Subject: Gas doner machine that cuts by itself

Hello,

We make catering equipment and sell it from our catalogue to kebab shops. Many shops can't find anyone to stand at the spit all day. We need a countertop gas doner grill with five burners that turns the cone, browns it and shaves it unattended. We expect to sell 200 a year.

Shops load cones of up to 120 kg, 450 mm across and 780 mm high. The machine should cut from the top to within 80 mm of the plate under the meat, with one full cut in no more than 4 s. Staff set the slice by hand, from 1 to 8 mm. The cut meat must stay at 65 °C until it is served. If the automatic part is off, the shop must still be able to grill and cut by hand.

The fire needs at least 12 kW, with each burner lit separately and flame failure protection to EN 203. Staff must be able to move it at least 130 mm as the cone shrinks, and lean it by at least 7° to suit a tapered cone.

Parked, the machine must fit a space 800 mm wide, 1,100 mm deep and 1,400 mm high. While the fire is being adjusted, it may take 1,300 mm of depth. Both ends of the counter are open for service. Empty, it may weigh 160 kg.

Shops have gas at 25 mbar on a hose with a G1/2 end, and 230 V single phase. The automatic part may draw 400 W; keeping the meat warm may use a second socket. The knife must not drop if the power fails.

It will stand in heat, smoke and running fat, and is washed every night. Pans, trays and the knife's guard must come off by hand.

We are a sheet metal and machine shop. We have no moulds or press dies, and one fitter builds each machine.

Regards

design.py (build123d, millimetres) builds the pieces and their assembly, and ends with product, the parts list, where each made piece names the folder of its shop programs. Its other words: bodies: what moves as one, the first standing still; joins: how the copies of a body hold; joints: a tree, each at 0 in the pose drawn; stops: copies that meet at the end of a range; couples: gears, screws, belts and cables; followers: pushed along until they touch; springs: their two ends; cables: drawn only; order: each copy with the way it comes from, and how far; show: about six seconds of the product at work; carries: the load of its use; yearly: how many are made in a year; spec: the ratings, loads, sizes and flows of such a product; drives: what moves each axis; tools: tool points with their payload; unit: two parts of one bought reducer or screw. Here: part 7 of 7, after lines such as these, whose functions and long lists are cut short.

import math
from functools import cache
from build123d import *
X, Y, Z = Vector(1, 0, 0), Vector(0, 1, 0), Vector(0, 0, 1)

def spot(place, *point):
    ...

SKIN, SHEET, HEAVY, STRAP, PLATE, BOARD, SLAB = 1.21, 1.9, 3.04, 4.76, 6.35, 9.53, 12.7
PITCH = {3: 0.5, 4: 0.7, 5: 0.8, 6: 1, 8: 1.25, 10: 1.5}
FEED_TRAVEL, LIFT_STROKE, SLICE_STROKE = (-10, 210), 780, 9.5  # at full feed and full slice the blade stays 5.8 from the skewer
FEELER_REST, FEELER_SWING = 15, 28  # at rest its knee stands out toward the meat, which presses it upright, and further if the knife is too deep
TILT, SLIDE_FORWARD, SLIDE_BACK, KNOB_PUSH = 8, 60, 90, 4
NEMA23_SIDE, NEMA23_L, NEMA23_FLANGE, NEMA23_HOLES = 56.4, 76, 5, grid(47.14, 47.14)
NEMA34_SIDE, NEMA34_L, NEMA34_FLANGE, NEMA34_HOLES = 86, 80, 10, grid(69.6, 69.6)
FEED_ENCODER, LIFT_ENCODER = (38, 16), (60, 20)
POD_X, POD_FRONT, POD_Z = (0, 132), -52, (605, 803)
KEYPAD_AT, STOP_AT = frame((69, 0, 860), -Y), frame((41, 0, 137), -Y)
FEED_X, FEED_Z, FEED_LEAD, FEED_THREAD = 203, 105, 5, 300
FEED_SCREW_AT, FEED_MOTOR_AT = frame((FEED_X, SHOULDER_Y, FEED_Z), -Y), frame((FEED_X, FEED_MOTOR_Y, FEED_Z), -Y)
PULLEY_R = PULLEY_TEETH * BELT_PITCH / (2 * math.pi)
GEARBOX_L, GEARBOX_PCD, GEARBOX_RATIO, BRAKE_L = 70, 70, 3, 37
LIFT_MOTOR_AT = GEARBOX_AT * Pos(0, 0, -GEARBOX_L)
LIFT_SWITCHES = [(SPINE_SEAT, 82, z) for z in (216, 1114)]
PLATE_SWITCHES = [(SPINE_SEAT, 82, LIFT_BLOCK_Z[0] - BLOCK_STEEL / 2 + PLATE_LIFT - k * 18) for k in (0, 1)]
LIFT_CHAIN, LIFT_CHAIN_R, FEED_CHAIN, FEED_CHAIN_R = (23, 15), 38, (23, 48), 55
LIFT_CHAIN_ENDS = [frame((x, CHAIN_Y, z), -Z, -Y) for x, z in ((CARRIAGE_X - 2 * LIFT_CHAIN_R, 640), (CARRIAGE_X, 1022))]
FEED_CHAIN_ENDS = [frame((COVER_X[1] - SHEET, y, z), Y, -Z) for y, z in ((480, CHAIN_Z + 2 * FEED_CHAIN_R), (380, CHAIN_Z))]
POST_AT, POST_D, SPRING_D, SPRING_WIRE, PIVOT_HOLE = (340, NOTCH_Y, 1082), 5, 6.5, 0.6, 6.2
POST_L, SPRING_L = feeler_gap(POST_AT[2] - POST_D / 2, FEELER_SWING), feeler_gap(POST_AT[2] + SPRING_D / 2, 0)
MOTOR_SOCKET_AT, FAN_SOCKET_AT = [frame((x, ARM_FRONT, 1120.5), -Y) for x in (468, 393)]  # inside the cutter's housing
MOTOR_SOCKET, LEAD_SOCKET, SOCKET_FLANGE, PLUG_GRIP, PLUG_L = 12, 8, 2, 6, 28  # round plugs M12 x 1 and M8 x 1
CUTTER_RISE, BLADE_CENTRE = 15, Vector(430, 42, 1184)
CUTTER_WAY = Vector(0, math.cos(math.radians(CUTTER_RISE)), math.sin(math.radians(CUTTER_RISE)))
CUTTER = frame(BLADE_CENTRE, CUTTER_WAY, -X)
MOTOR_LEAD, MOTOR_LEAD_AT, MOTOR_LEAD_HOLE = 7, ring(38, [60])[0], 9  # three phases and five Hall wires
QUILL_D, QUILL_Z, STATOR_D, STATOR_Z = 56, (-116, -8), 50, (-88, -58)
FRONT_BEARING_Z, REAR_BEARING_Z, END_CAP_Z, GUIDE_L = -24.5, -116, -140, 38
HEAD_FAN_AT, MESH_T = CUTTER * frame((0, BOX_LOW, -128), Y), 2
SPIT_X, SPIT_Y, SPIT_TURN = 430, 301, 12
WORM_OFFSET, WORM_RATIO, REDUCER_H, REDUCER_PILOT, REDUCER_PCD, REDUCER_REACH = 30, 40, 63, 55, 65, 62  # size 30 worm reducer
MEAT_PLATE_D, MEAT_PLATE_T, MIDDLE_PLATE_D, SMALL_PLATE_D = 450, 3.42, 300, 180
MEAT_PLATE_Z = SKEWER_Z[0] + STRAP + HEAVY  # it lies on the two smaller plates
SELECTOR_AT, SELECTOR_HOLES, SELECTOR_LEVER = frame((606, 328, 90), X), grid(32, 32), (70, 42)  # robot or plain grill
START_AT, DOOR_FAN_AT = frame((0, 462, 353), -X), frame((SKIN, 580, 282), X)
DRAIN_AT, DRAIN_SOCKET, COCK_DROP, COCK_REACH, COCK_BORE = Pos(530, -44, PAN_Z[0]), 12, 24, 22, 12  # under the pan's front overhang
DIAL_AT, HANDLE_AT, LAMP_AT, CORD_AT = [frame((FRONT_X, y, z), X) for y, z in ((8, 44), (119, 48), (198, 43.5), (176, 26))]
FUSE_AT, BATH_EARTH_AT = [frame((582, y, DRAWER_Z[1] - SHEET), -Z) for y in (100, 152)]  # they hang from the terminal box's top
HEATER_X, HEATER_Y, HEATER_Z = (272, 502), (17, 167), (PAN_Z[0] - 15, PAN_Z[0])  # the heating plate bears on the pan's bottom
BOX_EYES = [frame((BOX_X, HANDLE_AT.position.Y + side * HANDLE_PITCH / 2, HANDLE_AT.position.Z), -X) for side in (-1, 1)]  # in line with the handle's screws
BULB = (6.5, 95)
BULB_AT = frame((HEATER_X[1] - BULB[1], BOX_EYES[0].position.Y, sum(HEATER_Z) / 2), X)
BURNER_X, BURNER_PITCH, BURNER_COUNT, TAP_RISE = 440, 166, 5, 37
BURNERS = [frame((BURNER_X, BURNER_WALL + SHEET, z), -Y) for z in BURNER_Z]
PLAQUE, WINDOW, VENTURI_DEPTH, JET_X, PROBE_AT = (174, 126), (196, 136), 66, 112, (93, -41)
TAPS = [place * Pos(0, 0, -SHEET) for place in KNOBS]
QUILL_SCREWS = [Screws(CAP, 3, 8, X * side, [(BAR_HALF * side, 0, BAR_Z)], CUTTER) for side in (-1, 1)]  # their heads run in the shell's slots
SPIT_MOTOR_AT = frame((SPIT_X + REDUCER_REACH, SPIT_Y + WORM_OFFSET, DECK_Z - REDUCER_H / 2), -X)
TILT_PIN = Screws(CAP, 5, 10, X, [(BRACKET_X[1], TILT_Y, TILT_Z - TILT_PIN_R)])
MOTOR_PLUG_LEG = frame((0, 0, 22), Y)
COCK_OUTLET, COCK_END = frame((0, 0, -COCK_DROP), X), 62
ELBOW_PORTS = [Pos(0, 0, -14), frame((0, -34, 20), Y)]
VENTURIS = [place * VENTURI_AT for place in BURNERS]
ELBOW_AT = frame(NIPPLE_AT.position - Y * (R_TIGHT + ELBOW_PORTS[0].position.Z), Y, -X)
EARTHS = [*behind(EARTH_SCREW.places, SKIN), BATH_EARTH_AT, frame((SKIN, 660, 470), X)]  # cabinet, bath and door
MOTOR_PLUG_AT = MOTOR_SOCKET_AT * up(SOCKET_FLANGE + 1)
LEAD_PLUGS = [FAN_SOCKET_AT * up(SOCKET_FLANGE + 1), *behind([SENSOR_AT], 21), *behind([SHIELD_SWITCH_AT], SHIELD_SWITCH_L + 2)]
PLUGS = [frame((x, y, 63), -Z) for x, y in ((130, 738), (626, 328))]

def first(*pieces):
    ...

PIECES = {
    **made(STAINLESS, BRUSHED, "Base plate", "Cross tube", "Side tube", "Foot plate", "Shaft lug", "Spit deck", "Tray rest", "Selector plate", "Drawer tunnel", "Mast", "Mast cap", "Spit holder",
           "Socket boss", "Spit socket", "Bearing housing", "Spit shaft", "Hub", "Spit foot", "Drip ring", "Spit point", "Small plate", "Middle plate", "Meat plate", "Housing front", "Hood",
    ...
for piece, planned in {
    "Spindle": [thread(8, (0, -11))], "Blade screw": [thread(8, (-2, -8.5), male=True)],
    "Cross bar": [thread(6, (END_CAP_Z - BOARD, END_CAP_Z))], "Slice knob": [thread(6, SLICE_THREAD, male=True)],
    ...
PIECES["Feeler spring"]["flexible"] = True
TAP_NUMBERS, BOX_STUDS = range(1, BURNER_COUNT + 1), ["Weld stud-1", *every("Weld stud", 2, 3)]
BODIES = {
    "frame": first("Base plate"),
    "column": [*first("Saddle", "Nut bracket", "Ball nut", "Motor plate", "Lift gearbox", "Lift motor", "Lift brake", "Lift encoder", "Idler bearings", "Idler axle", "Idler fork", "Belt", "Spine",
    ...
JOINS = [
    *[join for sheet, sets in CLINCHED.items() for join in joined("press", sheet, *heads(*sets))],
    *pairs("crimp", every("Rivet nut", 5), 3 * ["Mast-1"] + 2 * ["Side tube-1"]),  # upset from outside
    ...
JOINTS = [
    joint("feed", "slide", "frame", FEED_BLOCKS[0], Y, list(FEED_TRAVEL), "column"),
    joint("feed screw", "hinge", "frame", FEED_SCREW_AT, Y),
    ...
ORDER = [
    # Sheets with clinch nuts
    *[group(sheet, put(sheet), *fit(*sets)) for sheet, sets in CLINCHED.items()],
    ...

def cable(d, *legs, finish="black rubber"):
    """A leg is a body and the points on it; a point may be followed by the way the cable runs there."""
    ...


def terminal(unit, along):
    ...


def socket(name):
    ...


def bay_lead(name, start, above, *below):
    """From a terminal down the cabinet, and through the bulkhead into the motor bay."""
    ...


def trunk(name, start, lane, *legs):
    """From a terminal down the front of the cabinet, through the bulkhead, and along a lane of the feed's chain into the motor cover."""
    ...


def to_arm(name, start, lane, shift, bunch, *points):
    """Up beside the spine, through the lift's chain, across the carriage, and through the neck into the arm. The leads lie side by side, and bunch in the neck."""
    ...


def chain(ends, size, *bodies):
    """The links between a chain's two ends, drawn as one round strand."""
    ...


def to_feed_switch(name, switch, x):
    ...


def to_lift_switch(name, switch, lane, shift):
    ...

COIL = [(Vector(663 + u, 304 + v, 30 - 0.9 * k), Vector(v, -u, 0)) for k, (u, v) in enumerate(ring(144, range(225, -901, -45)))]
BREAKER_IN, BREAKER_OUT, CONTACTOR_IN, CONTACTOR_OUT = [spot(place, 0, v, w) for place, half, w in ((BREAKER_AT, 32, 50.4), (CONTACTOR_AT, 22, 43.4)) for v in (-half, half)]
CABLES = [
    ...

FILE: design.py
    bay_lead("Feed motor", terminal("Feed driver", 36), [((132, 450, 525), -Z), ((136, 440, 400), -Z)], ((142, 462, 135), -Z), (spot(FEED_MOTOR_AT, -NEMA23_SIDE / 2, 0, -62), X)),
    bay_lead("Feed encoder", terminal("Feed driver", 44), [((136, 442, 525), -Z), ((143, 432, 400), -Z)], ((154, 480, 135), -Z), (spot(FEED_MOTOR_AT, -FEED_ENCODER[0] / 2, 0, -NEMA23_L - 6), X)),
    bay_lead("Spit motor", terminal("Stepper driver", 36), [((130, 575, 525), -Z - Y), ((132, 465, 440), -Z)], ((140, 476, 90), -Z), ((175, 480, 60), X), ((245, 440, 60), -Y),
             ((285, 380, 64), X), ((530, 382, 89), X), (spot(SPIT_MOTOR_AT, NEMA23_SIDE / 2, 0, -62), -Y)),
    bay_lead("Selector", socket("Selector"), [((136, 448, 425), -Z)], ((134, 484, 90), -Z), ((175, 486, 60), X), ((251, 440, 60), -Y),
             ((285, 388, 64), X), ((560, 388, 92), X), (spot(SELECTOR_AT, 21.5, 0, -18), -Y)),
    to_feed_switch("Feed home", 0, 213), to_feed_switch("Feed end", 1, 208),
    cable(3, ("frame", (socket("Door fan"), -X), ((100, 560, 415), Y - X), ((52, 670, 340), -Z), ((50, 654, 265), -Y)), ("door", ((48, 638, 292), Z), (spot(DOOR_FAN_AT, 52, 40, 25), -X))),
    cable(4, ("frame", (CONTACTOR_IN + Y * 14, -X), ((88, 610, 352), -X), ((70, 650, 352), Y), ((60, 682, 315), -Z), ((40, 674, 280), -X)),
          ("door", ((20, 662, 315), Z), ((20, 620, 360), -Y), ((62, 500, 356), -Y), (spot(START_AT, 0, 0, -40), -X))),
    chain(FEED_CHAIN_ENDS, FEED_CHAIN, "frame", "column"), chain(LIFT_CHAIN_ENDS, LIFT_CHAIN, "column", "arm"),
    trunk("Lift motor", terminal("Lift driver", 0), (-4, 6), ("column", ((92, 340, 172), -Y), (spot(LIFT_MOTOR_AT, 6, NEMA34_SIDE / 2, -68), -Z))),
    trunk("Brake", socket("Brake"), (-4, 13), ("column", (spot(LIFT_MOTOR_AT, 0, 38, -NEMA34_L - 18), -Z))),
    trunk("Lift encoder", terminal("Lift driver", 40), (-4, 18),
          ("column", ((60, 348, 162), -X), ((37, 360, 130), Y - Z * 2), (spot(LIFT_MOTOR_AT, -LIFT_ENCODER[0] / 2, 0, -NEMA34_L - BRAKE_L - 10), X))),
    trunk("Screen", socket("Screen"), (4, 16),
          ("column", ((34, 165, 176), -Y), ((13, 125, 188), -Y), ((14, 58, 215), Z - Y), ((45, 38, 290), Z), ((56, 34, 700), Z), ((58, POD_FRONT + 44, 740), -Y))),
    trunk("Keypad", socket("Keypad"), (4, 10),
          ("column", ((41, 165, 176), -Y), ((20, 125, 188), -Y), ((21, 56, 210), Z - Y), ((53, 38, 285), Z), ((68, 30, 795), Z), (spot(KEYPAD_AT, 0, -30, 0), -Y))),
    trunk("Stop", CONTACTOR_IN - Y * 14, (-4, -2), ("column", ((36, 165, 167), -Y), ((15, 125, 172), -Y), ((12, 56, 145), -Y), (spot(STOP_AT, -15, 0, -32), X))),
    to_lift_switch("Lift end", LIFT_SWITCHES[0], (-4, -10), -5), to_lift_switch("Plate 2", PLATE_SWITCHES[1], (4, -17), -1.7),
    to_lift_switch("Plate 1", PLATE_SWITCHES[0], (-4, -18), 1.7), to_lift_switch("Lift home", LIFT_SWITCHES[1], (-4, -14), 5),
    to_arm("Blade", terminal("Blade driver", 0), (4, -2), -5.2, (0, -3.8), ((330, 4, 1118), X), ((440, 8, 1120), X), (spot(MOTOR_SOCKET_AT, 0, 0, -12), -Y)),
    to_arm("Feeler", socket("Feeler"), (4, -8), 0.2, (3.3, 2.2), (spot(LEAD_PLUGS[1], 0, 0, PLUG_L), X)),
    to_arm("Head fan", socket("Head fan"), (4, 4), 3.5, (-3.3, 2.2), ((330, -4, 1122), X), ((375, -4, 1122), X), (spot(FAN_SOCKET_AT, 0, 0, -12), -Y)),
    to_arm("Shield", socket("Shield"), (4, -12.5), 6.8, (0, 4.5), ((330, -4, 1104), X), (spot(LEAD_PLUGS[2], 0, 0, PLUG_L), X)),

    cable(MOTOR_LEAD, ("arm", (spot(MOTOR_PLUG_AT * MOTOR_PLUG_LEG, 0, 0, PLUG_L), Z), (spot(CUTTER, -35, 24, -130), -CUTTER_WAY), (spot(CUTTER, -13, 22, -163), -X)),
          ("quill", (spot(CUTTER, *MOTOR_LEAD_AT, END_CAP_Z), CUTTER_WAY), (spot(CUTTER, *MOTOR_LEAD_AT, STATOR_Z[0]), CUTTER_WAY))),
    cable(3, ("arm", (spot(LEAD_PLUGS[0], 0, 0, PLUG_L), -Y), (spot(HEAD_FAN_AT, 0, 0, 8) + Vector(-33, -14, 0), X - Z), (spot(HEAD_FAN_AT, 0, 0, 5) - X * 20, X))),
    cable(7, ("drawer", (spot(FUSE_AT, 12, -10, 12), X), ((600, 150, 34), Y), (spot(CORD_AT, 0, 0, -6), X), (spot(CORD_AT, 0, 0, 12), X)),
          ("frame", *COIL, (Vector(622, 292, 45), Z), (Vector(626, 308, 80), Y), (PLUGS[1].position, -Z))),
    cable(4, ("drawer", (spot(FUSE_AT, 12, 14, 12), X), (spot(DIAL_AT, 19, 0, -20), -Y)), finish="white silicone"),
    cable(1.5, ("drawer", (spot(DIAL_AT, 14, 8, -SHEET - 34), -X), (BOX_EYES[0].position, -X), (spot(BULB_AT, 0, 0, BULB[1]), -X)), finish="copper"),
    cable(6, ("drawer", (spot(FUSE_AT, -12, -10, 12), -X), (BOX_EYES[1].position, -X), (Vector(HEATER_X[1], HEATER_Y[1] - 12, sum(HEATER_Z) / 2), -X)), finish="white silicone"),
    cable(4, ("drawer", (spot(DIAL_AT, 0, 8, -SHEET - 34), -X), ((562, 50, 34), Y), ((560, 170, 36), Y), (spot(LAMP_AT, 0, 0, -40), X)), finish="white silicone"),
    cable(3, ("drawer", (spot(CORD_AT, 0, 0, -6), -X), ((604, 160, 48), Z - X), (spot(EARTHS[1], 4.5, 0, 0.4), -X)), finish="green plastic"),
    *[cable(2.5, ("cooker", (spot(burner, *PROBE_AT, -22), Y), (spot(burner, 116, -25, -58), X), (spot(tap, 0, 0, -62), X - Y)), finish="copper") for burner, tap in zip(BURNERS, TAPS)],
]

product = {
    "name": "Gas doner robot, five burners",
    "yearly": 200,
    "pieces": PIECES,
    "bodies": BODIES,
    "joins": JOINS,
    "joints": JOINTS,
    "stops": [{"joint": name, "at": at, "between": between} for name, at, between in (
        ("feed", FEED_TRAVEL[0], ["Nut bracket-1", "Feed buffer-1"]), ("feed", FEED_TRAVEL[1], ["Nut bracket-1", "Feed buffer-2"]),
        ("lift", 0, ["Lift carriage-1", "Top buffer-1"]), ("lift", -LIFT_STROKE, ["Arm flange-1", "Low buffer-1"]),
        *[("slice", at, [*QUILL_SCREWS[0].names, "Cutter shell-1"]) for at in (0, SLICE_STROKE)],
        ("feeler", 0, ["Feeler-1", "Arm rear-1"]), ("feeler", FEELER_SWING, ["Feeler-1", "Feeler post-1"]),
        ("cooker slide", -SLIDE_FORWARD, ["Slide sleeve-1", "Shaft lug-1"]), ("cooker slide", SLIDE_BACK, ["Slide sleeve-1", "Shaft lug-3"]),
        ("tilt", 0, ["Cooker shell-1", *TILT_PIN.names]), ("tilt", TILT, ["Cooker shell-1", *TILT_PIN.names]),
        *[(f"gas knob {k}.slide", at, [f"Tap plug-{k}", f"Gas tap-{k}"]) for k in TAP_NUMBERS for at in (-KNOB_PUSH, 0)],
        ("socket", 0, ["Spit socket-1", "Socket boss-1"]), ("drawer", 0, ["Drawer front-1", "Drawer tunnel-1"]))],
    "couples": [
        {"follows": "feed screw", "drive": "feed", "ratio": -360 / FEED_LEAD, "between": ["Ball screw-1", "Ball nut-1"], "unit": True},
        {"follows": "lift pulley", "drive": "lift", "ratio": math.degrees(1 / PULLEY_R), "between": ["Drive pulley-1", "Belt clamp-1"], "belt": "Belt-1"},
        {"follows": "idler", "drive": "lift pulley", "between": ["Idler-1", "Drive pulley-1"], "belt": "Belt-1"},
        {"follows": "lift rotor", "drive": "lift pulley", "ratio": GEARBOX_RATIO, "between": ["Gearbox input-1", "Gearbox output-1"], "unit": True},
        {"follows": "worm", "drive": "spit", "ratio": WORM_RATIO, "between": ["Worm-1", "Worm wheel-1"], "unit": True},
        {"follows": "slice", "drive": "slice knob", "ratio": PITCH[6] / 360, "between": ["Cross bar-1", "Slice knob-1"]},
    ],
    "followers": [{"joint": "tilt", "between": ["Nut M8-3", "Jack lug-1"], "toward": -1}],  # past 6 degrees its weight lies on the nuts behind the lug
    "springs": [{"copy": "Feeler spring-1", "from": ["arm", POST_AT], "to": ["feeler", Vector(POST_AT) + Y * SPRING_L]}],
    "drives": [
        {"joint": "feed", "by": first("Feed motor", "Feed rotor"), "rated": 900, "peak": 2100, "speed": 60},  # what the motor can give; its driver trips at 150
        {"joint": "lift", "by": first("Lift motor", "Lift rotor"), "rated": 260, "peak": 670, "speed": 250, "brake": True},  # its driver trips at 260
        {"joint": "blade", "by": first("Blade stator", "Blade rotor"), "rated": 0.42, "peak": 1.2, "speed": 15000},
        {"joint": "spit", "by": first("Stepper motor", "Stepper rotor"), "rated": 18, "peak": 34, "speed": 30},
    ],
    "tools": [
        {"on": "Blade-1", "at": BLADE_CENTRE, "payload_kg": 2},
        {"on": "Meat plate-1", "at": (SPIT_X, SPIT_Y, MEAT_PLATE_Z + MEAT_PLATE_T), "payload_kg": 120},  # the meat stands on the plate's top face
    ],
    "carries": [{"on": ["Meat plate-1"], "newtons": 1200}],
    "cables": CABLES,
    "order": ORDER,
    "show": [
        {"move": {"feed": 120, "blade": 1800}, "seconds": 1.5},
        {"move": {"feeler": FEELER_REST, "blade": 2160}, "seconds": 0.3},
        {"move": {"lift": -620, "feed": 160, "blade": 5400}, "seconds": 2.6},
        {"move": {"feed": 100, "feeler": 0, "blade": 6480}, "seconds": 1},
        {"move": {"lift": 0, "spit": 60, "blade": 9000}, "seconds": 2.6},
    ],
    "spec": {
        "size": [None, 995, 1260], "grams": 130000, "volts": 230, "watts": 400, "mates": [["Gas elbow-1", "G1/2"]],
        "hot": {"Heater-1": 120, "Heater lamp-1": 45, **{f"Burner-{k}": 250 for k in TAP_NUMBERS}},  # the lamp is an LED; the burners' cases, whose plaques glow at 850
        "flows": [{"of": "gas", "bar": 0.025, "in": spot(ELBOW_AT * ELBOW_PORTS[1], 0, 0, 4), "out": spot(VENTURIS[k - 1], 0, 0, JET_X - 5), "open": {f"gas knob {k}.turn": 90}, "shut": {f"gas knob {k}.turn": 0}, "bore": 1}
                  for k in (1, BURNER_COUNT)]
        + [{"of": "water", "bar": 0.01, "in": spot(DRAIN_AT, 0, 0, -4), "out": spot(DRAIN_AT * COCK_OUTLET, 0, 0, COCK_END - 3), "open": {"drain cock": 90}, "shut": {"drain cock": 0}, "bore": 10}],
    },
}
